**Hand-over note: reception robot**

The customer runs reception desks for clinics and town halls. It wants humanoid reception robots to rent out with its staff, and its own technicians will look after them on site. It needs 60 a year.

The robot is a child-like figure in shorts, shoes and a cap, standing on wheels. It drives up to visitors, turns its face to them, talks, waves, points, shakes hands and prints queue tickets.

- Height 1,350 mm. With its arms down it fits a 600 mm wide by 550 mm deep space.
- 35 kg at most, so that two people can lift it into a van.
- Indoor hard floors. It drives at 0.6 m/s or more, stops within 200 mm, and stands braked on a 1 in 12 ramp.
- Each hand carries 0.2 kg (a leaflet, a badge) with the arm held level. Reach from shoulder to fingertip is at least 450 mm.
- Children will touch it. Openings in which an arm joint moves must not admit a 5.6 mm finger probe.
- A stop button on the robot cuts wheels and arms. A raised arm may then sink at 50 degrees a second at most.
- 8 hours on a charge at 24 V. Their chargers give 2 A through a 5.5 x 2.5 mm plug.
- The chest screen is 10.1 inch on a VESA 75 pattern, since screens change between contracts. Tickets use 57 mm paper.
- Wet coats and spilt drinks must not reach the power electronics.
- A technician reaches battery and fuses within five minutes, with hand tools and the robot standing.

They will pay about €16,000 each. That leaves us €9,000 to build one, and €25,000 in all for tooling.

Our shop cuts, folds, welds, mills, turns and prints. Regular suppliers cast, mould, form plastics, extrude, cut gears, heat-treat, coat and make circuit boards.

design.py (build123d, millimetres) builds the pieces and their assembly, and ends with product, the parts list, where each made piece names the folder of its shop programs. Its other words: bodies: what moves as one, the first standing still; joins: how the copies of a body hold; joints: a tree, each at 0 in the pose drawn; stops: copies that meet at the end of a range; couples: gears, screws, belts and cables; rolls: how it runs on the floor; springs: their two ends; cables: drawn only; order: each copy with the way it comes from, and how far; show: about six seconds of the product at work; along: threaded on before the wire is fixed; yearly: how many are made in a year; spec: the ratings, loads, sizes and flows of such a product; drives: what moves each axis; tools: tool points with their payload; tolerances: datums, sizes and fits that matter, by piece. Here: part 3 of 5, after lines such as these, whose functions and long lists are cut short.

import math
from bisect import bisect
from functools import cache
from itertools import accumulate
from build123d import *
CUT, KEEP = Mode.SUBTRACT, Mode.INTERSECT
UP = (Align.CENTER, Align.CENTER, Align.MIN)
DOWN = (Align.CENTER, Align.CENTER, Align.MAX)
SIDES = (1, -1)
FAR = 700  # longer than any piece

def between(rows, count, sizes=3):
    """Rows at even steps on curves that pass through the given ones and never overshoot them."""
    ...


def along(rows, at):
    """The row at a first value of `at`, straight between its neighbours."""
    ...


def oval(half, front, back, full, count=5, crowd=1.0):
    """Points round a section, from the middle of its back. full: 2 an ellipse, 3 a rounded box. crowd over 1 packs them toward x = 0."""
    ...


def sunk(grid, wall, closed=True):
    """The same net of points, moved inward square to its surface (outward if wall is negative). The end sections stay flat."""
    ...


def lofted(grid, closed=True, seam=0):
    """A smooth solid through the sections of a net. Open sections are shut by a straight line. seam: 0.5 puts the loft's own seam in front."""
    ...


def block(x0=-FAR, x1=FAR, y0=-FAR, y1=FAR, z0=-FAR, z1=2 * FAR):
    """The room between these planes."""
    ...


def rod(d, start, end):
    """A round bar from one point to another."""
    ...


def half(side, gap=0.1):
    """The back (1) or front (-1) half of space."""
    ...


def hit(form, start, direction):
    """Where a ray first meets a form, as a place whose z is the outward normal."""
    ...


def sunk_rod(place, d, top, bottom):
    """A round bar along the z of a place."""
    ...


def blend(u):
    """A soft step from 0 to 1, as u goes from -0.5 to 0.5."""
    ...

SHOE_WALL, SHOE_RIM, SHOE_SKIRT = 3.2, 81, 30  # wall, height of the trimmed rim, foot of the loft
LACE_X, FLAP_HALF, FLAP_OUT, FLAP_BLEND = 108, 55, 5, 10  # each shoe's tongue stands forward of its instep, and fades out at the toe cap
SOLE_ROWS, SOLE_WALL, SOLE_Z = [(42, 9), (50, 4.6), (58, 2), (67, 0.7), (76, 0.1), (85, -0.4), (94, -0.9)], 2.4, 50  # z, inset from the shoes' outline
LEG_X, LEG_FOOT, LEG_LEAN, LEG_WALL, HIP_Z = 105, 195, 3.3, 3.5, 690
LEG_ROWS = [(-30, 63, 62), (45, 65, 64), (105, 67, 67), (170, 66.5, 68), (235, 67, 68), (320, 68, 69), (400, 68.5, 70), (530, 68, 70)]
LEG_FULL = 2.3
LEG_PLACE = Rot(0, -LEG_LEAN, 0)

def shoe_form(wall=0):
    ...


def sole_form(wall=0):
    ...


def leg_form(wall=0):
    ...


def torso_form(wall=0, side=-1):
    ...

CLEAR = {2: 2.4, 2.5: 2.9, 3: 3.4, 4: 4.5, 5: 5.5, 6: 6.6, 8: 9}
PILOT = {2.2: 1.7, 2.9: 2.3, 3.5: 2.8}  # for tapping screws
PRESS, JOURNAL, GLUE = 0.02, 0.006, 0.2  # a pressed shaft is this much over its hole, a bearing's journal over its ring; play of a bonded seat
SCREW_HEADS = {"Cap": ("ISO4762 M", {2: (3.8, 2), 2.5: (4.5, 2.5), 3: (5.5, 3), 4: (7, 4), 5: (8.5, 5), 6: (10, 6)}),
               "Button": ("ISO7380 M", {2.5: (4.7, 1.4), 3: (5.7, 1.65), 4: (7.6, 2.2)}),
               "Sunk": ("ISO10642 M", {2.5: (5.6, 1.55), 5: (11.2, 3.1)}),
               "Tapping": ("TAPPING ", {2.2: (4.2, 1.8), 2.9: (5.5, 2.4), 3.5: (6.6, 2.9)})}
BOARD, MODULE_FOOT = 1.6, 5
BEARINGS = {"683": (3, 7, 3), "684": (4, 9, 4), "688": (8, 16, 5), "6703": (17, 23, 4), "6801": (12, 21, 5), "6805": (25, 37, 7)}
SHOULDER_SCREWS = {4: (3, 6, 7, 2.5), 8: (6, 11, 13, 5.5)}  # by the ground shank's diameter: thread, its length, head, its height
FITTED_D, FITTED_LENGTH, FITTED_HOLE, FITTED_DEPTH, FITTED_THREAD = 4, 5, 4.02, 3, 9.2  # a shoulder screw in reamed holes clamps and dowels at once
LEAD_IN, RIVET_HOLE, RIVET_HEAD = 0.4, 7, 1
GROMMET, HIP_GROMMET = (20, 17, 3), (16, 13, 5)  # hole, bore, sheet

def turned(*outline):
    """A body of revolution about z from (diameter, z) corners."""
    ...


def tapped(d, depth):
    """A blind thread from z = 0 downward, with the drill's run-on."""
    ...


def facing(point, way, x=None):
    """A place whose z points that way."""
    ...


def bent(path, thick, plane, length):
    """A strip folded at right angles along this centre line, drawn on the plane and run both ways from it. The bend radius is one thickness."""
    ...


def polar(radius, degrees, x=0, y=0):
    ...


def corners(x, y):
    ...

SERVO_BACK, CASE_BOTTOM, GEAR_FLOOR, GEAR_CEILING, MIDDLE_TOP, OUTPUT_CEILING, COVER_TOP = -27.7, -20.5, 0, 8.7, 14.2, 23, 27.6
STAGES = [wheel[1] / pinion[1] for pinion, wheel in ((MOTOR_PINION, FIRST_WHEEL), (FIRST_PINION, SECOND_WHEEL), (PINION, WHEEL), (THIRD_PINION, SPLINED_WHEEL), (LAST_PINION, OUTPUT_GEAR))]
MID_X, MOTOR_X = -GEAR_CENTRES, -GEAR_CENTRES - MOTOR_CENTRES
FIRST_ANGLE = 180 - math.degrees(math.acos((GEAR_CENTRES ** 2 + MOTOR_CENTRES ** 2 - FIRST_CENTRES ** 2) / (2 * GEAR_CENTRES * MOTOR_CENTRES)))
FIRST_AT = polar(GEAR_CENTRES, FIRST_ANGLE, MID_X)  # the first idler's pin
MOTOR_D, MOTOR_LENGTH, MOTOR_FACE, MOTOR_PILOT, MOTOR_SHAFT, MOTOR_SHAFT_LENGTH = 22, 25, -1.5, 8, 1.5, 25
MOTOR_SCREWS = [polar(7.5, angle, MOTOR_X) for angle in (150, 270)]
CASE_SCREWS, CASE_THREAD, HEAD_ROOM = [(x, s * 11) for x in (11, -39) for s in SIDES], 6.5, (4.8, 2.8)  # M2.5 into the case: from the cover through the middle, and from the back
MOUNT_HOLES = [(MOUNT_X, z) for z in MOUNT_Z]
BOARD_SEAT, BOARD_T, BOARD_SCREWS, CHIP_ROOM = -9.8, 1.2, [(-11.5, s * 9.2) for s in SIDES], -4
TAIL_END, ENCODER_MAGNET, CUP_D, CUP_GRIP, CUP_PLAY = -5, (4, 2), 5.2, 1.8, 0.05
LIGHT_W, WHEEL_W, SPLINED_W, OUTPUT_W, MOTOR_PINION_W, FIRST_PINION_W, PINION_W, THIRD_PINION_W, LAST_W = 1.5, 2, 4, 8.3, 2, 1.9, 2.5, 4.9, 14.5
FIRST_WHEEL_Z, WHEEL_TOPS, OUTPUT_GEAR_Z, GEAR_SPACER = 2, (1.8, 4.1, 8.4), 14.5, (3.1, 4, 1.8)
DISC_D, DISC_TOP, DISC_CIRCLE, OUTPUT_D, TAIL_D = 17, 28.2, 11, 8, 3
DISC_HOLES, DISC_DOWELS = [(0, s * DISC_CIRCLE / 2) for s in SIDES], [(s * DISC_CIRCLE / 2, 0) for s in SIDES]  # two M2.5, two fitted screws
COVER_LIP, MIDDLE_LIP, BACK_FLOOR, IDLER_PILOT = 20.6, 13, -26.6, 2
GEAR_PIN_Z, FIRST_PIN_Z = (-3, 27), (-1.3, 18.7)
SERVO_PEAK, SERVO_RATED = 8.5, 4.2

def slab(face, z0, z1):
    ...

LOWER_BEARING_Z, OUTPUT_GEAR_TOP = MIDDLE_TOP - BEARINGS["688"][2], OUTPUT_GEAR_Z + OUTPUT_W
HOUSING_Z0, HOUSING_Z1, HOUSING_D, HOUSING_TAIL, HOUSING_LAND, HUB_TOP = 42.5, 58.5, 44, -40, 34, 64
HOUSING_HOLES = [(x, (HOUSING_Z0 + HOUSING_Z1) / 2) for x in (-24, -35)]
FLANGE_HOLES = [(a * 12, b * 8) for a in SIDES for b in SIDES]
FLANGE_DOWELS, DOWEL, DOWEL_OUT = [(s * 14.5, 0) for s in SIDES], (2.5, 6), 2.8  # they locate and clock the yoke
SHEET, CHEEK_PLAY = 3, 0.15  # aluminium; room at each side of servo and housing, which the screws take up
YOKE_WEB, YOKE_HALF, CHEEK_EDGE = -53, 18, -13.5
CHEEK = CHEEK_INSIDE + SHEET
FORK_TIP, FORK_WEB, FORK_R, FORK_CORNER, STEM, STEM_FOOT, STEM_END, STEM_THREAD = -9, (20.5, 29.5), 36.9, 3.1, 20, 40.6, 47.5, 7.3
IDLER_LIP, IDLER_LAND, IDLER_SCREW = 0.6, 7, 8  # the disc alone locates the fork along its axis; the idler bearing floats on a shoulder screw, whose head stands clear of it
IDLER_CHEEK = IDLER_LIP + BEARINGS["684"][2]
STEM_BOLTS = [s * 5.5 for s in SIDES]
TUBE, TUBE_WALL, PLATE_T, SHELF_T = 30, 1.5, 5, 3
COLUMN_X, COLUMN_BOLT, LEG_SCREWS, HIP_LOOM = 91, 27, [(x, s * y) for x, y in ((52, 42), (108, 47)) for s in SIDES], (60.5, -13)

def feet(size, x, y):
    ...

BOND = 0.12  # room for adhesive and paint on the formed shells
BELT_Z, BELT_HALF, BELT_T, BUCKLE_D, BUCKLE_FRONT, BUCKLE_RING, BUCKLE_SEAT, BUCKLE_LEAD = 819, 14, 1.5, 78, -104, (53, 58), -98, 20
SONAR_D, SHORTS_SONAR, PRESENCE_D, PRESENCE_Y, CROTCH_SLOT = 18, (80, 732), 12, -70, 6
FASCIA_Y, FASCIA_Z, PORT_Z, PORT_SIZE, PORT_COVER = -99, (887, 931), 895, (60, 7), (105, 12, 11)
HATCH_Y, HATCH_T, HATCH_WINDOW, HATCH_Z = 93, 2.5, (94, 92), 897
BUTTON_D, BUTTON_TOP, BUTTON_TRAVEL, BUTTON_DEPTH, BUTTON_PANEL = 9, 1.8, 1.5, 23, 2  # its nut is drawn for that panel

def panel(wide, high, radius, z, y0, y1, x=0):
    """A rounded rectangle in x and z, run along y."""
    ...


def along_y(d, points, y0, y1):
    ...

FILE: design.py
def make_port_strip():
    with BuildPart() as strip:
        Box(*PORT_SIZE, 12, align=DOWN)
        Box(PORT_SIZE[0] + 10, PORT_SIZE[1] + 1, 1.5, align=UP)
        with GridLocations(19, 0, 3, 1):
            Box(12.5, 5, 18, mode=CUT)  # USB A
    return strip.part


def make_buckle():
    with BuildPart() as buckle:
        add(rod(BUCKLE_D, (0, BUCKLE_FRONT, BELT_Z), (0, -80, BELT_Z)))
        fillet(buckle.faces().sort_by(Axis.Y)[0].edges(), 6)
        add([torso_form(-BOND, -1), torso_form(-BELT_T - 0.4, -1) & block(y1=0, z0=BELT_Z - BELT_HALF - 0.2, z1=BELT_Z + BELT_HALF + 0.2)], mode=CUT)
        add(along_y(BUCKLE_RING[1] + 0.3, [(0, BELT_Z)], BUCKLE_FRONT, BUCKLE_SEAT) + along_y(8, [(0, BELT_Z + BUCKLE_LEAD)], -120, 0), mode=CUT)
    return buckle.part


def make_sonar(grip):
    """Two sprung clips catch behind the wall, `grip` under the flange."""
    body = SONAR_D - 0.4
    with BuildPart() as sonar:
        add(turned((0, -17), (body - 2, -17), (body, -14), (body, 0), (21, 0), (21, 0.8), (18, 2), (11, 2), (11, 1.2), (10, 1.2), (10, 2), (0, 2)))
        add(turned((0, -grip), (SONAR_D + 1, -grip), (body - 1, -grip - 4), (0, -grip - 4)) & block(y0=-2.5, y1=2.5))
    return sonar.part


def make_presence_sensor():
    with BuildPart() as sensor:
        add(turned((0, -12), (PRESENCE_D - 1, -12), (PRESENCE_D - GLUE, -11), (PRESENCE_D - GLUE, 0.1), (15, 0.1), (15, 1), (9, 2), (0, 2.4)))
    return sensor.part


def make_stop_body():
    with BuildPart() as body:
        add(turned((0, -22), (22, -22), (22, 0), (29.5, 0), (29.5, 11), (14.2, 11), (14.2, 0), (0, 0)))
        Box(14, 16, 47, align=DOWN)  # block of both contacts
    return body.part


def make_stop_head():
    with BuildPart() as head:
        add(turned((0, 5), (14, 5), (14, 20), (40, 20), (40, 30), (34, 36), (20, 39), (0, 39)))
    return head.part


def make_button_body():
    with BuildPart() as body:
        add(turned((0, -18), (10, -18), (10, -12), (12, -12), (12, 0), (14, 0), (14, 0.7), (12.4, 1.5), (BUTTON_D + 0.2, 1.5), (BUTTON_D + 0.2, -1 - BUTTON_TRAVEL), (0, -1 - BUTTON_TRAVEL)))
        with Locations((0, 0, -18)), GridLocations(5, 0, 2, 1):
            Box(0.5, 2.2, BUTTON_DEPTH - 18, align=DOWN)
    return body.part


def make_button():
    with BuildPart() as button:
        with Locations((0, 0, -1)):
            Cylinder(BUTTON_D / 2, 1 + BUTTON_TOP, align=UP)
        fillet(button.edges().sort_by(Axis.Z)[-1], 0.25)
    return button.part


def make_button_nut():
    with BuildPart() as nut:
        with BuildSketch(Plane.XY.offset(-BUTTON_PANEL)):
            RegularPolygon(14 / 2, 6, major_radius=False)
            Circle(12 / 2 + 0.04, mode=CUT)
        extrude(amount=-3)
    return nut.part


def make_rocker_switch():
    with BuildPart() as switch:
        add(turned((0, -18), (20, -18), (20, -7), (21.2, -HATCH_T - 0.1), (20, -HATCH_T - 0.1), (20, 0), (23, 0), (23, 2), (16, 2), (14, 4.5), (0, 4.5)))
        with GridLocations(7, 0, 2, 1):
            Box(0.8, 4.8, 26, align=DOWN)
    return switch.part

def make_charge_socket():
    with BuildPart() as socket:
        add(turned((0, -14), (12, -14), (12, 0), (13.8, 0), (13.8, 2), (6.3, 2), (6.3, -8), (2.45, -8), (2.45, 0), (0, 0)))  # 5.5 x 2.5 barrel plug
        with GridLocations(4, 0, 2, 1):
            Box(0.4, 2.2, 18.5, align=DOWN)
    return socket.part


def make_belt_display():
    with BuildPart() as display:
        Cylinder(BUCKLE_RING[0] / 2 - 0.2, BUCKLE_SEAT - BUCKLE_FRONT - 0.5, align=UP)
    return display.part


# ---------------------------------------------------------------- legs
# One moulding serves both sides, turned half round. It is drawn upright from LEG_FOOT; lengths run along its leaning axis.
RELIEF, STEP_BLEND, KNEE_GROOVES, CALF_PANEL, THIGH_PANEL = 2, 10, [(212, 238), (297, 329)], (54, 16, 155), (43, 353)  # panels: from the middle, where they begin and end
LEG_EDGE, LEG_OPENING, KNEE_SONAR, KNEE_PEG, PEG_D = 7, 88, 226, 275, 12
LEG_HEIGHT = HIP_Z - RIVET_HEAD - LEG_FOOT
KNEE_PAD = [(0, 195), (22, 196), (38, 203), (46, 222), (45, 255), (46, 280), (52.5, 315), (49, 338), (33, 347), (0, 349)]  # half of its bead
PAD_T, BEAD_T = 3, 3.8
# The pad's peg is a flat arrowhead: its two arms bend along the layers of the print, and spring out behind the leg's wall
PEG_BARB, PEG_TIP, PEG_HEAD, PEG_WIDE, PEG_STEM, PEG_ARM = PEG_D + 0.9, 9.5, 18, 5, 4, (1.8, 15)  # an arm's thickness and length


def leg_body(wall):
    """The leg's outside, or with a wall its inside."""
    def point(x, y, s):
        relief = 0.75 * rise(s - THIGH_PANEL[1]) * rise((THIGH_PANEL[0] - abs(y)) / 2) - sum(rise(s - a) * rise(b - s) for a, b in KNEE_GROOVES)
        return Vector(x, y, s) + Vector(x, y).normalized() * RELIEF * relief
    rise = lambda u: blend(u / STEP_BLEND)
    net = [[point(x, y, s) for x, y in oval(w, d, d, LEG_FULL, 7)] for s, w, d in between(LEG_ROWS, 95, 2)]
    with BuildPart() as body:
        add(lofted(sunk(net, wall)))
        low, high = CALF_PANEL[1] - 0.45 * wall, CALF_PANEL[2] + 0.6 * wall
        add([panel(80, high - low, 18, (low + high) / 2, -100, 100, s * (CALF_PANEL[0] + 40 - wall)) - leg_form(wall + RELIEF) for s in SIDES], mode=CUT)
    with BuildPart() as upright:
        add(LEG_PLACE * body.part)
        add(block(z0=wall, z1=LEG_HEIGHT - wall), mode=KEEP)
        fillet([edge for k in (0, -1) for edge in upright.faces().sort_by(Axis.Z)[k].edges()], LEG_EDGE - wall)
    return upright.part


def leg_front(x, s):
    """The y of the leg's face."""
    _, wide, deep = along(LEG_ROWS, s)
    return -deep * (1 - abs(x / wide) ** LEG_FULL) ** (1 / LEG_FULL)


def make_leg():
    top = LEG_HEIGHT
    with BuildPart() as leg:
        add(leg_body(0))
        add(leg_body(LEG_WALL), mode=CUT)
        add([rod(LEG_OPENING, (COLUMN_X - LEG_X, 0, z - 5), (COLUMN_X - LEG_X, 0, z + 5)) for z in (0, top)], mode=CUT)
        add([rod(RIVET_HOLE, (x - LEG_X, y, top), (x - LEG_X, y, top - 7)) for x, y in LEG_SCREWS], mode=CUT)
        add([LEG_PLACE * rod(d, (0, -90, s), (0, 90, s)) for d, s in ((SONAR_D, KNEE_SONAR), (PEG_D, KNEE_PEG))], mode=CUT)
    return leg.part


KNEE_SEAT = leg_front(0, KNEE_SONAR) - PAD_T - 0.3


def knee_prism(grow):
    """The pad's outline, with walls that lean toward the leg's axis so that no edge is thin."""
    line = Edge.make_spline([(x, 0, s) for x, s in KNEE_PAD + [(-x, s) for x, s in KNEE_PAD[-2:0:-1]]], periodic=True)
    points = [line.position_at(k / 40) + line.tangent_at(k / 40).cross(Vector(0, -1, 0)) * grow for k in range(40)]
    rays = [(p.X / (leg_front(p.X, p.Z) - PAD_T), p.Z) for p in points]
    return Solid.make_loft([Wire([Edge.make_spline([(lean * y, y, s) for lean, s in rays], periodic=True, parameters=list(range(41)))]) for y in (-80, -30)], ruled=True)


def knee_peg():
    """From the leg's face at z = 0 inward."""
    ledge, (thick, long) = LEG_WALL + 0.5, PEG_ARM
    inside, slope = PEG_BARB / 2 - thick, (PEG_BARB - PEG_TIP) / 2 / PEG_HEAD
    with BuildPart() as peg:
        add(turned((0, 0), (PEG_STEM + 4, 0), (PEG_STEM + 4, ledge), (PEG_BARB, ledge), (PEG_TIP, ledge + PEG_HEAD), (0, ledge + PEG_HEAD)))
        add(block(y0=-PEG_WIDE / 2, y1=PEG_WIDE / 2), mode=KEEP)
        with BuildSketch(Plane.XZ) as slots:
            Polygon((PEG_STEM / 2, 0), (inside + slope * ledge, 0), (inside - slope * long, ledge + long), (PEG_STEM / 2, ledge + long), align=None)
            fillet(slots.vertices().group_by(Axis.Y)[-1], 0.5)
            mirror(about=Plane.YZ)
        extrude(amount=PEG_WIDE, both=True, mode=CUT)
        add(rod(PEG_D - 0.4, (0, 0, -1), (0, 0, ledge - 1)))
    return peg.part


def make_knee_pad():
    with BuildPart() as pad:
        add((knee_prism(4) - knee_prism(-3)) & leg_form(-BEAD_T))
        add([knee_prism(0) & leg_form(-1.2), knee_prism(-5) & leg_form(-PAD_T)])
        fillet(min(pad.faces(), key=lambda f: f.bounding_box().min.Y).edges(), 2.2)
        add(rod(24, (0, KNEE_SEAT, KNEE_SONAR), (0, -50, KNEE_SONAR)))
        add([leg_form(-0.05), rod(SONAR_D + 1.3, (0, -90, KNEE_SONAR), (0, 0, KNEE_SONAR))], mode=CUT)
        add(facing((0, leg_front(0, KNEE_PEG), KNEE_PEG), (0, 1, 0), (1, 0, 0)) * knee_peg())
    return pad.part


# ---------------------------------------------------------------- chassis and drive
CHASSIS_Z, CHASSIS_SIZE, CASTORS = 70, (392, 420, 85), [(s * x, y) for s in SIDES for x, y in ((115, -172), (140, 180))]
DECK = CHASSIS_Z + PLATE_T
WHEEL_D, WHEEL_W_TYRE, WHEEL_SEAT, WHEEL_CIRCLE = 125, 32, 25, 38
# Both wheels trail on long, low arms under the chassis, and rise and droop 12. Each bears 50 N, and 2.5 N more or less for each mm; the castors keep 205 N.
# They stay down to 33 N m forward and 28 sideways. The controller starts and stops at 1 m/s2 (14 N m), the brakes give 22 N m, and the tyres slip at 27.
AXLE_Z, DRIVE_X, ARM_INSIDE, ARM_FLOOR, PIN_Y, PIN_Z, SWING = WHEEL_D / 2, 135, 50, 38, -112, 50, 6
# Each arm turns on two shoulder screws. Under the outer one, four disc springs squeeze the cheek between friction washers with 280 N: a damper of 1 N m, or 9 N at the wheel.
PIVOT_SCREW, FRICTION_WASHER, THRUST_WASHER = (8, 10), (8.2, 16, 1), (8.4, 16, 1.6)
DISC_SPRINGS = (8.2, 16, PIVOT_SCREW[1] - SHELF_T - 2 * FRICTION_WASHER[2] - THRUST_WASHER[2])
ARM_X, PIVOT_BORE, ARM_NOSE, ARM_WEB_END, ARM_CHEEK, MOTOR_PLATE = DRIVE_X - ARM_INSIDE / 2, PIVOT_SCREW[0] + 0.1, PIN_Y - 10, -26, 59, (25, 42.5, 86)
ARM_PATH = [(s * (ARM_INSIDE + SHELF_T) / 2 + ARM_X, z) for s, z in ((-1, CHASSIS_Z), (-1, ARM_FLOOR - SHELF_T / 2), (1, ARM_FLOOR - SHELF_T / 2), (1, MOTOR_PLATE[2]))]
BUMP_PAD = (28, 38)  # from the pivot: this stretch of both cheeks meets the chassis when the wheel has risen
DRIVE_HOLES, WHEEL_HOLES = (corners(d / math.sqrt(8), d / math.sqrt(8)) for d in (35, WHEEL_CIRCLE))
BLOCK_SIZE, BLOCK_SCREWS, BLOCK_THREAD, PIVOT_THREAD = (ARM_INSIDE - 2 * FRICTION_WASHER[2], 24, 28), [(s * 15, 0) for s in SIDES], 9, 13
SPRING_D, SPRING_WIRE, SPRING_FITTED, SPRING_FREE, SPRING_COILS = 28, 2.5, CHASSIS_Z - ARM_FLOOR, 41, 3.5  # 6.9 N/mm, 62 N
SPRING_AT, SPRING_SEAT, DROOP_AT, DROOP_SCREW, DROOP_SLOT = (ARM_X + 7.5, -45), (5.3, 22, 4), (ARM_X - 15, -45), (8, 45), (16, 8.5)
BRIDGE_TOP, BRIDGE_HALF, BRIDGE_WALL, BRIDGE_FOOT = 138, 125, 65, 90
BRIDGE_PATH = [(s * y, z) for s, part in ((-1, 1), (1, -1)) for y, z in [(BRIDGE_FOOT, DECK + SHELF_T / 2), (BRIDGE_WALL - SHELF_T / 2, DECK + SHELF_T / 2), (BRIDGE_WALL - SHELF_T / 2, BRIDGE_TOP - SHELF_T / 2)][::part]]
BRIDGE_BOLTS = [(x, s * 81) for x in (-112, -45, 45, 112) for s in SIDES]
FLANGE_SIZE = (40, 70, PLATE_T)
COLUMN_LENGTH = HIP_Z - BRIDGE_TOP - 2 * FLANGE_SIZE[2]
POWER_BOARD, DRIVER, CONTROLLER, MODULE_AT = (100, 116), (70, 42, 20), (70, 42, 14), (79, 106)
BATTERY, BATTERY_Y, STRAP_T, STRAP_W, FOAM_T = (205, 95, 62), BRIDGE_FOOT + 48, 2, 25, 2  # the foam is 3 thick when free
STRAP_PATH = [(s * x, z) for s, part in ((-1, 1), (1, -1)) for x, z in [(BATTERY[0] / 2 + 22, STRAP_T / 2), ((BATTERY[0] + STRAP_T) / 2, STRAP_T / 2), ((BATTERY[0] + STRAP_T) / 2, BATTERY[2] + FOAM_T + STRAP_T / 2)][::part]]
STRAP_BOLTS = [s * (BATTERY[0] / 2 + 15) for s in SIDES]
SPEAKER_AT, POD_SIZE, SPEAKER_HOLES, POD_SCREWS = (108, -128), (60, 60, 46), corners(21, 21), [(s * 21, -21) for s in SIDES]
LIDAR_Y, PEDESTAL_D, PEDESTAL_TOP, LIDAR_D, LIDAR_SEAT, LIDAR_TOP = -130, 78, 190, 72, 166, 204
LIDAR_SCREWS = [(s * 22, 0) for s in SIDES]
RAIL_Y, RAIL_FROM, RAIL_H, RAIL_HOOK = BATTERY_Y + 48, (32, 14), 22, 6
LUG_SIZE, LUG_Y, SHOE_SCREW_X, SHOE_SCREW_Z = (10, 20, 12), 85, 204.5, 63.5
DECK_SCREWS = [(s * SPEAKER_AT[0] + x, SPEAKER_AT[1] + y) for s in SIDES for x, y in POD_SCREWS]
PIVOT_SCREWS = [(s * ARM_X + x, PIN_Y + y) for s in SIDES for x, y in BLOCK_SCREWS]
DECK_THREADS = BRIDGE_BOLTS + [(x, BATTERY_Y) for x in STRAP_BOLTS] + [(s * SPRING_AT[0], SPRING_AT[1]) for s in SIDES]
BRIDGE_THREADS = [(s * MODULE_AT[0] + x, z) for s in SIDES for x, z in feet(DRIVER, 0, MODULE_AT[1])]


def make_chassis():
    with BuildPart() as chassis:
        with BuildSketch():
            RectangleRounded(*CHASSIS_SIZE)
            Rectangle(2 * DRIVE_X, 52, mode=CUT)
            with GridLocations(2 * DRIVE_X + 50, 0, 2, 1):
                RectangleRounded(53, 136, 4, mode=CUT)  # wheel wells
            with Locations(*[(s * DROOP_AT[0], DROOP_AT[1]) for s in SIDES]):
                SlotOverall(*DROOP_SLOT, rotation=90, mode=CUT)
            with Locations((0, -CHASSIS_SIZE[1] / 2)):
                RectangleRounded(56, 28, 4, mode=CUT)  # for the toe sonar
            for d, points in ((8.4, CASTORS), (5, DECK_THREADS), (4.2, DECK_SCREWS)):
                with Locations(*points):
                    Circle(d / 2, mode=CUT)
        extrude(amount=PLATE_T)
        with Locations(*[(x, y, PLATE_T) for x, y in PIVOT_SCREWS]):
            CounterSinkHole(CLEAR[5] / 2, SCREW_HEADS["Sunk"][1][5][0] / 2, counter_sink_angle=90)
    return chassis.part


def make_shoe_lug():
    """Welded under the chassis; a screw from the side holds a shoe half to it."""
    with BuildPart() as lug:
        Box(*LUG_SIZE, align=DOWN)
        add(rod(4, (-10, 0, SHOE_SCREW_Z - CHASSIS_Z), (10, 0, SHOE_SCREW_Z - CHASSIS_Z)), mode=CUT)
    return lug.part


def make_bridge():
    with BuildPart() as bridge:
        add(bent(BRIDGE_PATH, SHELF_T, Plane.YZ, 2 * BRIDGE_HALF))
        for d, points in ((CLEAR[5], BRIDGE_BOLTS), (CLEAR[5], corners(COLUMN_X, COLUMN_BOLT)), (3, feet(POWER_BOARD, 0, 0))):
            add([rod(d, (x, y, 0), (x, y, BRIDGE_TOP)) for x, y in points], mode=CUT)
        add(along_y(3, BRIDGE_THREADS, -BRIDGE_WALL, 0) + along_y(GROMMET[0], [(0, MODULE_AT[1])], -80, 0), mode=CUT)
    return bridge.part


def make_column_flange():
    with BuildPart() as flange:
        with BuildSketch():
            RectangleRounded(*FLANGE_SIZE[:2], 6)
            Circle(10, mode=CUT)
            with GridLocations(0, 2 * COLUMN_BOLT, 1, 2):
                Circle(5 / 2, mode=CUT)
        extrude(amount=FLANGE_SIZE[2])
    return flange.part


def make_swing_arm(side):
    """The left one (1) or its mirror image."""
    wide, low, high = MOTOR_PLATE
    pad = [polar(math.hypot(y, CHASSIS_Z - PIN_Z), math.degrees(math.atan2(CHASSIS_Z - PIN_Z, y)) - SWING, PIN_Y, PIN_Z) for y in BUMP_PAD]
    with BuildSketch(Plane.YZ) as cheek:
        Polygon((ARM_NOSE, 0), (ARM_WEB_END, 0), (ARM_WEB_END, ARM_CHEEK), (pad[1][0] + 8, ARM_CHEEK), *pad[::-1], (pad[0][0] - 8, ARM_CHEEK), (ARM_NOSE, ARM_CHEEK), align=None)
    with BuildSketch(Plane.YZ.offset(DRIVE_X)) as plate:
        Polygon((ARM_WEB_END, low), (wide, low), (wide, high), (-wide, high), (-wide - 24, ARM_CHEEK), (ARM_WEB_END, ARM_CHEEK), align=None)
        fillet([v for v in plate.vertices() if v.X > wide - 1 or v.Y > high - 1], 8)
    with BuildPart() as arm:
        add(Pos(0, (ARM_NOSE + ARM_WEB_END) / 2, 0) * bent(ARM_PATH, SHELF_T, Plane.XZ, ARM_WEB_END - ARM_NOSE))
        extrude(cheek.sketch, amount=200, dir=(1, 0, 0), mode=KEEP)
        extrude(plate.sketch, amount=SHELF_T, dir=(1, 0, 0))
        add([rod(25.2, (ARM_X, 0, AXLE_Z), (200, 0, AXLE_Z)), rod(PIVOT_BORE, (0, PIN_Y, PIN_Z), (200, PIN_Y, PIN_Z)), *(rod(CLEAR[4], (ARM_X, y, AXLE_Z + z), (200, y, AXLE_Z + z)) for y, z in DRIVE_HOLES),
             *(rod(d, (x, y, 0), (x, y, ARM_FLOOR)) for d, (x, y) in ((5, SPRING_AT), (6, DROOP_AT)))], mode=CUT)
        if side < 0:
            mirror(about=Plane.YZ, mode=Mode.REPLACE)
    return arm.part


def make_pivot_block():
    """It hangs under the chassis, between the cheeks of a swing arm."""
    with BuildPart() as pivot:
        Box(*BLOCK_SIZE, align=DOWN)
        with Locations(*BLOCK_SCREWS):
            add(tapped(5, BLOCK_THREAD), mode=CUT)
        with Locations(*[facing((s * BLOCK_SIZE[0] / 2, 0, PIN_Z - CHASSIS_Z), (s, 0, 0)) for s in SIDES]):
            add(tapped(SHOULDER_SCREWS[PIVOT_SCREW[0]][0], PIVOT_THREAD), mode=CUT)
    return pivot.part


def make_drive_motor():
    """From its face: gearbox, motor, brake and encoder."""
    with BuildPart() as motor:
        add(turned((0, -131), (38, -131), (38, -120), (41, -120), (41, -102), (42, -102), (42, -48), (40, -48), (40, -47), (42, -47), (42, 0), (25, 0), (25, 2.5), (8.2, 2.5), (8.2, -12), (0, -12)))
        add([rod(4, (x, y, 0), (x, y, -8)) for x, y in DRIVE_HOLES], mode=CUT)
    return motor.part


def make_drive_shaft():
    with BuildPart() as shaft:
        add(rod(8, (0, 0, -11.8), (0, 0, 22)))
        add(block(x0=3, z0=6), mode=CUT)
    return shaft.part


HUB_SCREW_Z, WHEEL_BORE = 12, 8.02
WHEEL_HUB = [(20, 6), (20, WHEEL_SEAT - 6), (50, WHEEL_SEAT - 6), (50, WHEEL_SEAT), (16, WHEEL_SEAT), (16, WHEEL_SEAT + 4.5), (15, WHEEL_SEAT + 5)]


def make_wheel_hub():
    with BuildPart() as hub:
        add(turned((WHEEL_BORE, 6), *WHEEL_HUB, (WHEEL_BORE, WHEEL_SEAT + 5)))
        with Locations(*WHEEL_HOLES):
            Hole(4 / 2)
        add(rod(5, (0, 0, HUB_SCREW_Z), (12, 0, HUB_SCREW_Z)), mode=CUT)
    return hub.part


def make_wheel():
    z0, z1 = WHEEL_SEAT - 10, WHEEL_SEAT - 10 + WHEEL_W_TYRE
    with BuildPart() as wheel:
        add(turned((16.2, WHEEL_SEAT), (84, WHEEL_SEAT), (88, z0), (WHEEL_D, z0), (WHEEL_D, z1), (88, z1), (84, WHEEL_SEAT + 6), (16.2, WHEEL_SEAT + 6)))
        fillet(wheel.edges().filter_by(GeomType.CIRCLE).group_by(SortBy.RADIUS)[-1], 6)
        with Locations(*WHEEL_HOLES):
            Hole(CLEAR[4] / 2)
    return wheel.part


def make_set_screw():
    with BuildPart() as screw:
        add(turned((0, -8), (3.8, -8), (5, -7.4), (5, 0), (0, 0)))
        with BuildSketch():
            RegularPolygon(1.25, 6, major_radius=False)
        extrude(amount=-3, mode=CUT)
    return screw.part


CASTOR_TRAIL, CASTOR_D = 22, 50
CASTOR_AXLE = facing((CASTOR_TRAIL, 0, CASTOR_D / 2 - CHASSIS_Z), (0, 1, 0))


def make_castor_head():
    with BuildPart() as head:
        add(turned((0, -8.4), (17, -8.4), (17, -6.4), (12, -6.4), (12, -4), (36, -4), (36, -2), (32, 0), (8, 0), (8, 14), (6, 15), (0, 15)))
    return head.part


def make_castor_fork():
    with BuildPart() as fork:
        with BuildSketch(Plane.XZ):
            with Locations((0, -5.2)):
                Rectangle(25, 2)
            with Locations((CASTOR_TRAIL, CASTOR_D / 2 - CHASSIS_Z)):
                Circle(7.8)
            make_hull()
        extrude(amount=13, both=True)
        add(block(y0=-11, y1=11, z1=-6.2), mode=CUT)
        add([rod(36, (0, 0, -4.2), (0, 0, -6.2)), sunk_rod(CASTOR_AXLE, 6, 12, -12), *(sunk_rod(CASTOR_AXLE, 10, s * 12, s * 15.4) for s in SIDES)])
        Cylinder(6.1, 14, mode=CUT)
    return fork.part


def make_castor_wheel():
    with BuildPart() as wheel:
        add(turned((6.2, -10.8), (14, -10.8), (14, -4.5), (37, -4.5), (37, -9), (CASTOR_D, -9), (CASTOR_D, 9), (37, 9), (37, 4.5), (14, 4.5), (14, 10.8), (6.2, 10.8)))
        fillet(wheel.edges().filter_by(GeomType.CIRCLE).group_by(SortBy.RADIUS)[-1], 3.5)
    return wheel.part


def make_battery():
    with BuildPart() as battery:
        Box(*BATTERY, align=UP)
        fillet(battery.edges().filter_by(Axis.Y), 4)
    return battery.part


def make_battery_pad():
    with BuildPart() as pad:
        Box(BATTERY[0] - 25, STRAP_W, FOAM_T, align=UP)
    return pad.part


def make_battery_strap():
    with BuildPart() as strap:
        add(bent(STRAP_PATH, STRAP_T, Plane.XZ, STRAP_W))
        with Locations(*[(x, 0) for x in STRAP_BOLTS]):
            Hole(CLEAR[5] / 2)
    return strap.part


def make_speaker_pod():
    high = POD_SIZE[2]
    with BuildPart() as pod:
        Box(*POD_SIZE, align=UP)
        fillet(pod.edges().filter_by(Axis.Z), 8)
        with BuildSketch(Plane.XY.offset(2)):
            RectangleRounded(POD_SIZE[0] - 4, POD_SIZE[1] - 4, 6)
            with Locations(*corners(25, 25)):
                Rectangle(15, 15, mode=CUT)
        extrude(amount=high - 5, mode=CUT)
        add([rod(48, (0, 0, high - 5), (0, 0, high)), rod(4, (0, 20, 10), (0, 40, 10)), *(rod(PILOT[2.9], (x, y, high), (x, y, high - 10)) for x, y in SPEAKER_HOLES),
             *(rod(PILOT[3.5], (x, y, 0), (x, y, 11)) for x, y in POD_SCREWS)], mode=CUT)
    return pod.part


def make_speaker():
    with BuildPart() as speaker:
        with BuildSketch():
            RectangleRounded(52, 52, 5)
        extrude(amount=1)
        add(turned((0, -32), (40, -32), (40, -18), (30, -18), (46, 0), (46, 2.6), (0, 2.6)))
        add(turned((0, -6), (8, -7), (14, -10), (42, 2.6), (0, 2.6)), mode=CUT)
        with Locations(*SPEAKER_HOLES):
            Hole(CLEAR[3] / 2)
    return speaker.part


# ---------------------------------------------------------------- shoes
# They part between the legs: toes (-1) and heels (1) each hook over an end of the chassis, and slide off after one screw in each side
# The heels lay battery, plug and fuses open. The toes take the lidar with them, on leads long enough to be unplugged at the controller.
SHOE_SEAM, SHOE_SCREW_WAY = 0.4, 8.5
LACES, LACE_HALF, LACE_BOW, LACE_W, DOT_D = [-125 - 10.5 * k for k in range(4)], 33, 1.5, 5, 2
DOTS = ([(x, y) for x in (-47, -41, 41, 47) for y in range(-116, -165, -12)] + [(x, y + (x / 16) ** 2) for y, wide in ((-171, 33), (-180, 27)) for x in range(-wide, wide + 1, 2 * wide // 6)]
        + [(x, -113 - (x / 15) ** 2) for x in range(-30, 31, 10)])  # speaker grille, about LACE_X
SOLE_SEAM, SOLE_VENTS, VENT_D = 0.4, [(x, z) for x in (172, 182, 190) for z in (56, 62, 68)], 3
TOE_SONAR_X, TOE_SONAR_Z, TOE_SONAR_D, STRIP_FROM, STRIP_END, STRIP_H = 13, 67, 12.5, 28, -2, 10
STRIP_LEAD, STRIP_HOLE = (-8, 77.5), 4  # y, z
GUTTER_SIZE, GUTTER_Z, GUTTER_WALL, GUTTER_RIM, SPOUT = (108, 120), 165.4, 1.6, 3.4, (16, 14)
GUTTER_RIB = (9, 15), (6, 46)  # x and y of the ribs by which it is bonded
KEEL_R, KEEL_POST = 41.5, 3
STRIP_TOP = SHOE_RIM + 3  # the strips lap over the cover's rim, which shows lower between them


def lace_line(y):
    return Edge.make_three_point_arc((-LACE_HALF, y - LACE_BOW), (0, y), (LACE_HALF, y - LACE_BOW))


def dot_places():
    left = [Plane(hit(shoe_form(), (LACE_X + x, y, 300), (0, 0, -1))) for x, y in DOTS]
    return [facing((s * p.origin.X, p.origin.Y, p.origin.Z), (s * p.z_dir.X, p.z_dir.Y, p.z_dir.Z)) for s in SIDES for p in left]


def leg_opening():
    """The gap in the left shoe, seen from above."""
    _, wide, deep = along(LEG_ROWS, 45)
    return Face(Wire([Edge.make_spline([(LEG_X - 1.3 + x, y, 0) for x, y in oval(wide + 2.2, deep + 1.5, deep + 1.5, LEG_FULL, 6)[::-1]], periodic=True)]))


def make_shoe_cover(end):
    with BuildSketch() as openings:
        with Locations((0, LIDAR_Y)):
            Circle((PEDESTAL_D + GLUE) / 2)
        for s in SIDES:
            add(leg_opening().rotate(Axis.Z, 90 - 90 * s))
            with Locations((s * LACE_X, 0)):
                for y in LACES:
                    SlotArc(lace_line(y), LACE_W)
    with BuildPart() as cover:
        add(shoe_form() & (block(z0=SHOE_RIM) & half(end, SHOE_SEAM)))
        add(shoe_form(SHOE_WALL), mode=CUT)
        add([slab(face, 100, 300) for face in openings.faces()], mode=CUT)
        if end < 0:
            add([sunk_rod(place, DOT_D, 2, -7) for place in dot_places()], mode=CUT)
    return cover.part


def vent_places():
    return [hit(sole_form(), (s * x, -300, z), (0, 1, 0)) for s in SIDES for x, z in SOLE_VENTS]


def strip_holes():
    return [facing((s * 210, *STRIP_LEAD), (s, 0, 0)) for s in SIDES]


def make_sole(end):
    with BuildPart() as sole:
        add(sole_form() & (block(z0=SOLE_Z, z1=SHOE_RIM - SOLE_SEAM) & half(end, SHOE_SEAM)))
        add(sole_form(SOLE_WALL), mode=CUT)
        add([rod(SHOE_SCREW_WAY, (s * 200, end * LUG_Y, SHOE_SCREW_Z), (s * 220, end * LUG_Y, SHOE_SCREW_Z)) for s in SIDES], mode=CUT)
        if end < 0:
            add(along_y(TOE_SONAR_D, [(s * TOE_SONAR_X, TOE_SONAR_Z) for s in SIDES], -260, -200), mode=CUT)
            add([sunk_rod(place, d, 2, -5) for d, places in ((VENT_D, vent_places()), (STRIP_HOLE, strip_holes())) for place in places], mode=CUT)
    return sole.part


def round_chassis(grow, z0, z1):
    wide, long, corner = CHASSIS_SIZE
    with BuildSketch() as plan:
        RectangleRounded(wide + 2 * grow, long + 2 * grow, corner + grow)
    return slab(plan.sketch.face(), z0, z1)


def make_rail(side, end):
    """Cover and sole are bonded to it; it rests on a corner of the chassis, and hooks under its end."""
    (x0, x1), (y0, y1) = sorted((side * RAIL_FROM[0], side * 260)), sorted((end * RAIL_FROM[1], end * 260))
    level = lambda z0, z1: block(x0, x1, y0, y1, z0, z1)
    top, edge, flank, under = DECK + RAIL_H, CHASSIS_SIZE[1] / 2, CHASSIS_SIZE[0] / 2, CHASSIS_Z - 0.2
    hook = [(edge + 4, DECK), (edge + 0.5, DECK), (edge + 0.5, under), (edge - RAIL_HOOK + 3, under), (edge - RAIL_HOOK, under - 1.5), (edge - RAIL_HOOK, under - 3), (edge + 4, under - 3)]
    with BuildPart() as rail:
        add([round_chassis(4, DECK, top) & level(DECK, top), level(DECK, SHOE_RIM - 2) & sole_form(SOLE_WALL + 0.05), level(SHOE_RIM + 4, top) & shoe_form(SHOE_WALL + 0.1)])
        add([round_chassis(1, DECK + 3, FAR), round_chassis(-10, 0, FAR)], mode=CUT)
        with BuildSketch(Plane.YZ.offset(side * RAIL_FROM[0])):
            Polygon(*[(end * y, z) for y, z in hook[::end]], align=None)
        extrude(amount=flank - CHASSIS_SIZE[2] - RAIL_FROM[0], dir=(side, 0, 0))
        add(block(*sorted((side * (flank + 0.1), side * SHOE_SCREW_X)), end * LUG_Y - 8, end * LUG_Y + 8, SHOE_SCREW_Z - 5, DECK + 1))
        if end > 0:
            add(block(-90, 90, RAIL_Y, 205) & level(DECK, DECK + 3))  # stop for the battery
        add(rod(CLEAR[4], (side * 190, end * LUG_Y, SHOE_SCREW_Z), (side * 220, end * LUG_Y, SHOE_SCREW_Z)), mode=CUT)
    return rail.part


def make_light_strip(side):
    with BuildPart() as strip:
        add(sole_form(-1.6) & block(min(side * STRIP_FROM, side * 260), max(side * STRIP_FROM, side * 260), -260, STRIP_END, STRIP_TOP - STRIP_H, STRIP_TOP))
        add([sole_form(-0.15), sole_form(-0.65) & block(z0=SHOE_RIM - SOLE_SEAM)], mode=CUT)
    return strip.part


def make_toe_sonar():
    with BuildPart() as sonar:
        Box(45, 18, BOARD, align=DOWN)
        with GridLocations(2 * TOE_SONAR_X, 0, 2, 1):
            add(turned((0, 0), (TOE_SONAR_D - GLUE, 0), (TOE_SONAR_D - GLUE, 12), (8, 12), (8, 11), (0, 11)))
    return sonar.part


def make_gutter():
    """Bonded under the heel cover, it roofs the power board: what runs down the legs or through the seam leaves by two spouts behind the bridge"""
    (wide, long), (spout, out) = GUTTER_SIZE, SPOUT
    with BuildPart() as gutter:
        for inset, run_out, mode in ((0, 0, Mode.ADD), (GUTTER_WALL, 1, CUT)):
            with BuildSketch(Plane.XY.offset(GUTTER_Z + inset)):
                RectangleRounded(wide - 2 * inset, long - 2 * inset, 4 - inset)
                with Locations(*[(s * (wide - spout) / 2, long / 2 + run_out) for s in SIDES]):
                    Rectangle(spout - 2 * inset, 2 * out)
            extrude(amount=GUTTER_RIM, mode=mode)
        add([block(*sorted(s * x for x in GUTTER_RIB[0]), *GUTTER_RIB[1], GUTTER_Z, 200) & shoe_form(SHOE_WALL + 0.1) for s in SIDES])
    return gutter.part


def make_pedestal():
    """Bonded into the toe cover; its foot stands on the chassis. A keel runs up its front, and on as a post across the lidar's window."""
    top, seat, bore = PEDESTAL_TOP - DECK, LIDAR_SEAT - DECK, LIDAR_D + 0.6
    lean = math.degrees(math.acos(PEDESTAL_D / 2 / KEEL_R))
    with BuildSketch() as keel:
        Polygon((0, 0), polar(PEDESTAL_D / 2 - 0.1, -90 - lean), (0, -KEEL_R), polar(PEDESTAL_D / 2 - 0.1, lean - 90), align=None)
        Circle(bore / 2 + 0.2, mode=CUT)
    post = block(-KEEL_POST / 2, KEEL_POST / 2, z0=top) & slab(keel.sketch.face(), top, LIDAR_TOP - DECK - 2.2)
    with BuildPart() as pedestal:
        add(turned((bore, 0), (PEDESTAL_D, 0), (PEDESTAL_D, top), (bore, top), (bore, seat), (30, seat), (30, seat - 3), (bore, seat - 3)))
        add([slab(keel.sketch.face(), 30, top) - Pos(0, -LIDAR_Y, 0.2 - DECK) * shoe_form(), post])
        add([*(rod(CLEAR[3], (x, y, seat - 3), (x, y, seat)) for x, y in LIDAR_SCREWS), rod(12, (0, 0, 30), (0, 50, 30))], mode=CUT)
    return pedestal.part


def make_lidar():
    with BuildPart() as lidar:
        Cylinder(LIDAR_D / 2, LIDAR_TOP - LIDAR_SEAT, align=UP)
        add([rod(3, (x, y, 0), (x, y, 7)) for x, y in LIDAR_SCREWS], mode=CUT)
    return lidar.part


def make_lidar_cap():
    with BuildPart() as cap:
        add(turned((0, 0), (LIDAR_D + 0.4, 0), (LIDAR_D + 0.4, -2), (84, -2), (84, 9), (0, 9)))
        fillet(cap.edges().filter_by(GeomType.CIRCLE).sort_by(Axis.Z)[-1], 7)
        add(turned((0, 0), (62, 0), (62, 6.5), (0, 6.5)), mode=CUT)
    return cap.part

# ---------------------------------------------------------------- where each copy goes, what moves with it, and the order of work
PLACES, BODIES = {}, {"base": []}
JOINS, JOINTS, COUPLES, DRIVES, STOPS, SPRINGS, CABLES, TOOLS = [], [], [], [], [], [], [], []
X, Y, Z = Vector(1, 0, 0), Vector(0, 1, 0), Vector(0, 0, 1)
HERE, FLIP = Location(), Rot(180, 0, 0)


def put(piece, place, body):
    """Places a copy and gives its name."""
    PLACES.setdefault(piece, []).append(place)
    BODIES.setdefault(body, []).append(name := f"{piece}-{len(PLACES[piece])}")
    return name


def spot(place, *point):
    return [round(v, 4) for v in (place * Pos(*point)).position]


def way(place, direction):
    return [round(v, 6) for v in (place * Pos(direction)).position - place.position]


def step(copies, place, direction, travel):
    return {"put": [copies] if isinstance(copies, str) else copies, "from": way(place, Vector(direction)), "travel": travel}


def by_path(copy, place, *moves):
    return {"put": [copy], "path": [way(place, Vector(move)) for move in moves]}


def first(*copies):
    return {"put": list(copies)}


def aside(name, steps, place=None, direction=None, travel=0):
    """Steps that are done on the bench, and the step that brings the result."""
    return [{"group": name, "steps": steps}, step("@" + name, place, direction, travel) if place else first("@" + name)]


def screws(kind, d, length, place, points, direction, body, sunk_by=0):
    """Screws whose heads bear at these points and face that way, as one step. Those in metal get medium threadlocker."""
    size = f"{d}x{length}" if kind == "Tapping" else f"M{d}x{length}"
    return step([put(f"{kind} screw {size}", place * facing(p, direction), body) for p in points], place, direction, length + 3 + sunk_by)


def shoulder_screws(d, length, place, points, direction, body):
    return step([put(f"Shoulder screw {d}x{length}", place * facing(p, direction), body) for p in points], place, direction, length + SHOULDER_SCREWS[d][1] + 3)


def join(how, piece, *others):
    JOINS.extend([piece, other, how] for other in others)


def hinge(name, on, moves, place, axis=Z, span=None, **more):
    JOINTS.append({"name": name, "type": "hinge", "on": on, "moves": moves, "at": spot(place, 0, 0, 0), "axis": way(place, axis), **({"range": list(span)} if span else {}), **more})


def bearing(size, place, outer_body, inner_body):
    return [put(f"Bearing {size} outer ring", place, outer_body), put(f"Bearing {size} inner ring", place, inner_body)]


def cable(d, finish, *points):
    """points: (body, place, point, direction)."""
    CABLES.append({"d": d, "finish": finish, "through": [[body, spot(place, *point), way(place, Vector(toward).normalized())] for body, place, point, toward in points]})


def loom(d, finish, *legs):
    """A cable through points that set its direction too. legs: (body, place, point, point, ...)."""
    stops = [(body, Vector(spot(place, *point))) for body, place, *points in legs for point in points]
    heads = [(b[1] - a[1]).normalized() for a, b in zip(stops, stops[1:])]
    cable(d, finish, *((body, HERE, tuple(point), p + q) for (body, point), p, q in zip(stops, heads[:1] + heads, heads + heads[-1:])))

def servo(name, place, on, moves, span, speed, sense=1, disc_angle=0, **more):
    """A whole servo with its joint. Gives the steps that build it, to be put in as a group."""
    at = lambda centre, z, angle=0: place * Pos(*centre, z) * Rot(0, 0, angle)
    rotor, *idlers = [f"{name} {part}" for part in ("rotor", "gear 1", "gear 2", "gear 3", "gear 4")]
    centres = motor_at, first_at, mid, out, _ = (MOTOR_X, 0), FIRST_AT, (MID_X, 0), (0, 0), (MID_X, 0)
    case, middle, cover, back = (put(piece, place, on) for piece in ("Servo case", "Servo middle", "Servo cover", "Servo back"))
    motor, armature = put("Servo motor", at(motor_at, MOTOR_FACE), on), put("Servo motor shaft", at(motor_at, FIRST_WHEEL_Z + MOTOR_PINION_W - 0.1 - MOTOR_SHAFT_LENGTH), rotor)
    # Each gear is turned so that a tooth stands in a gap of its mate; those with an odd count have a gap opposite a tooth.
    lean, last = math.degrees(math.atan2(FIRST_AT[1], FIRST_AT[0] - MOTOR_X)), -disc_angle * STAGES[-1]
    pinions = [put("Motor pinion", at(motor_at, FIRST_WHEEL_Z - 0.1, lean), rotor), put("First pinion", at(first_at, FIRST_WHEEL_Z, FIRST_ANGLE + 180) * FLIP, idlers[0]),
               put("Servo pinion", at(mid, WHEEL_TOPS[0]), idlers[1]), put("Third pinion", at(out, WHEEL_TOPS[1], -last * STAGES[-2]), idlers[2]), put("Last pinion", at(mid, WHEEL_TOPS[2], last), idlers[3])]
    wheels = [put("First wheel", at(first_at, FIRST_WHEEL_Z, lean), idlers[0]), put("Second wheel", at(mid, WHEEL_TOPS[0] - LIGHT_W, FIRST_ANGLE + 180), idlers[1]),
              put("Servo wheel", at(out, WHEEL_TOPS[1] - WHEEL_W), idlers[2]), put("Splined wheel", at(mid, WHEEL_TOPS[2] - SPLINED_W, last), idlers[3]), shaft := put("Output shaft", at(out, 0, disc_angle), moves)]
    for wheel, pinion, how in zip(wheels, pinions[1:], ("press", "press", "press", "glue")):
        join(how, wheel, pinion)
    pin, first_pin = put("Gear pin", at(mid, GEAR_PIN_Z[0]), on), put("First pin", at(first_at, FIRST_PIN_Z[0]), on)
    spacer, cup, magnet = (put(piece, at(out, z), moves) for piece, z in (("Gear spacer", GEAR_FLOOR), ("Magnet cup", TAIL_END), ("Encoder magnet", TAIL_END - ENCODER_MAGNET[1])))
    tail, lower, upper = (bearing(size, at(out, z), on, moves) for size, z in (("683", GEAR_FLOOR - BEARINGS["683"][2]), ("688", LOWER_BEARING_Z), ("6703", OUTPUT_CEILING)))
    board = put("Servo board", at(out, BOARD_SEAT - BOARD_T), on)
    join("press", case, tail[0])
    join("press", middle, lower[0], first_pin)
    join("press", cover, upper[0], pin)
    join("press", shaft, tail[1], lower[1], upper[1])
    join("glue", armature, pinions[0])
    join("glue", cup, shaft, magnet)
    hinge(name, on, moves, place, Z * sense, span, **more)
    driver = name
    for k, (body, centre, z) in reversed(list(enumerate(zip([rotor, *idlers], centres, (FIRST_WHEEL_Z, FIRST_WHEEL_Z, *WHEEL_TOPS))))):
        hinge(body, on, body, at(centre, z), Z * sense)
        COUPLES.append({"follows": body, "drive": driver, "ratio": round(-STAGES[k], 4), "between": [pinions[k], wheels[k]]})
        driver = body
    DRIVES.append({"joint": name, "by": [motor, armature], "rated": SERVO_RATED, "peak": SERVO_PEAK, "speed": speed})
    for s, finish in zip(SIDES, ("red plastic", "black plastic")):
        cable(1, finish, (on, place, (MOTOR_X + MOTOR_D / 2 - 0.2, 2 * s, -24), X), (on, place, (-15, 1.5 * s, -23.5), X), (on, place, (-11.5, s, -19), Z), (on, place, (-11.5, s, BOARD_SEAT - BOARD_T), Z))
    # It is built on its cover, upside down, so that every gear is dropped over a standing shaft, in sight.
    gear = lambda k, side: aside(idlers[k], [first(pinions[k + 1]), step(wheels[k], place, Z * side, 8)], place, -Z, 30)
    return [first(cover), step(upper, place, -Z, 14), step(pin, place, -Z, 14), step(shaft, place, -Z, 16),
            *aside(f"{name} middle", [first(middle), step(lower, place, Z, 8), step(first_pin, place, Z, 17)], place, -Z, 25),
            *gear(3, -1), *gear(2, -1), step(spacer, place, -Z, 8), *gear(0, 1), *gear(1, -1),
            *aside(f"{name} case", [first(case), step(tail, place, Z, 6), *aside(f"{name} motor", [first(motor, armature), step(pinions[0], place, Z, 5)], place, -Z, 30),
                                    screws("Cap", 2, 4, place, [(x, y, GEAR_FLOOR) for x, y in MOTOR_SCREWS], Z, on)], place, -Z, 10),
            screws("Cap", 2.5, 30, place, [(x, y, COVER_TOP - HEAD_ROOM[1]) for x, y in CASE_SCREWS], Z, on, HEAD_ROOM[1]),
            *aside(f"{name} magnet", [first(cup), step(magnet, place, -Z, 4)], place, -Z, 22), step(board, place, -Z, 17), screws("Cap", 2, 5, place, [(x, y, BOARD_SEAT - BOARD_T) for x, y in BOARD_SCREWS], -Z, on),
            step(back, place, -Z, 8), screws("Sunk", 2.5, 12, place, [(x, y, SERVO_BACK) for x, y in CASE_SCREWS], -Z, on)]


def disc_screws(place, body):
    """They hold a hub or fork to a servo's output; the two fitted ones carry the torque."""
    return [shoulder_screws(FITTED_D, FITTED_LENGTH, place, [(x, y, DISC_TOP + SHEET) for x, y in DISC_DOWELS], Z, body), screws("Cap", 2.5, 8, place, [(x, y, DISC_TOP + SHEET) for x, y in DISC_HOLES], Z, body)]


def side_screws(place, holes, length, body, y=CHEEK, sunk_by=0, d=3):
    return [screws("Button", d, length, place, [(x, s * y, z) for x, z in holes], Y * s, body, sunk_by) for s in SIDES]


def turning_joint(name, place, on, moves, span, speed, sense, hub_angle):
    """A servo that turns a hollow hub in two bearings. Gives the steps that fit them between the cheeks of a saddle or link."""
    turn = place * Rot(0, 0, hub_angle)
    housing, hub, clip = put("Bearing housing", place, on), put("Hub", turn, moves), put("Circlip", turn * Pos(0, 0, HOUSING_Z0 - 1.2), moves)
    inner, outer = (bearing("6805", place * Pos(0, 0, z), on, moves) for z in (HOUSING_Z0, HOUSING_Z1 - BEARINGS["6805"][2]))
    join("press", housing, inner[0], outer[0])
    join("press", hub, inner[1], outer[1])
    join("snap", clip, hub)
    dowels = [put("Hub dowel", turn * Pos(x, y, HUB_TOP + DOWEL_OUT - DOWEL[1]), moves) for x, y in FLANGE_DOWELS]
    join("press", hub, *dowels)
    # The hub is pressed into the outer bearing while the other seat is empty, with a tube under the inner ring. The inner bearing follows
    # under a flat ring that bears on both its rings, with hub and housing on a stepped anvil: no pressing force passes the balls.
    # The servo's screws are tightened last, when the hub has lined it up with the housing.
    return [*aside(f"{name} servo", servo(name, place, on, moves, span, speed, sense, hub_angle), place, X, 45), *side_screws(place, MOUNT_HOLES, 8, on),
            *aside(f"{name} hub", [first(housing), step(outer, place, Z, 9), step(hub, place, Z, 33), step(inner, place, -Z, 23), step(clip, place, -Z, 17), step(dowels, place, Z, 6)], place, Z, 34),
            *(shoulder_screws(FITTED_D, FITTED_LENGTH, place, [(x, s * CHEEK, z) for x, z in HOUSING_HOLES], Y * s, on) for s in SIDES), *disc_screws(turn, moves)]


def bending_joint(name, place, on, moves, span, speed, sense, angle, limb, thick, bolt, **more):
    """A yoke on a hub, its servo, and the fork that carries the next limb's frame. limb: the copies that go on the stem, in turn, `thick` in all."""
    swing = place * Rot(0, 0, angle)
    yoke, fork = put("Yoke", place, on), put("Fork", swing, moves)
    idler = bearing("684", swing * Pos(0, 0, -DISC_TOP - IDLER_CHEEK), moves, on)
    join("press", fork, idler[0])
    return [step(yoke, place, X, 10), screws("Cap", 3, 8, place, [(YOKE_WEB + SHEET, y, z) for z, y in FLANGE_HOLES], X, on),
            *aside(f"{name} servo", servo(name, place, on, moves, span, speed, sense, angle, **more), place, X, 32), *side_screws(place, MOUNT_HOLES, 8, on),
            *aside(f"{name} fork", [first(fork), step(idler, place, -Z, 6), *(step(copy, swing, X, 7) for copy in limb),
                                    screws(bolt[0], 4, bolt[1], swing, [(STEM_END + thick, y, 0) for y in STEM_BOLTS], X, moves)], swing, X, 34),
            *disc_screws(swing, moves), shoulder_screws(FITTED_D, IDLER_SCREW, place, [(0, 0, SERVO_BACK + IDLER_PILOT - IDLER_SCREW)], -Z, on)]
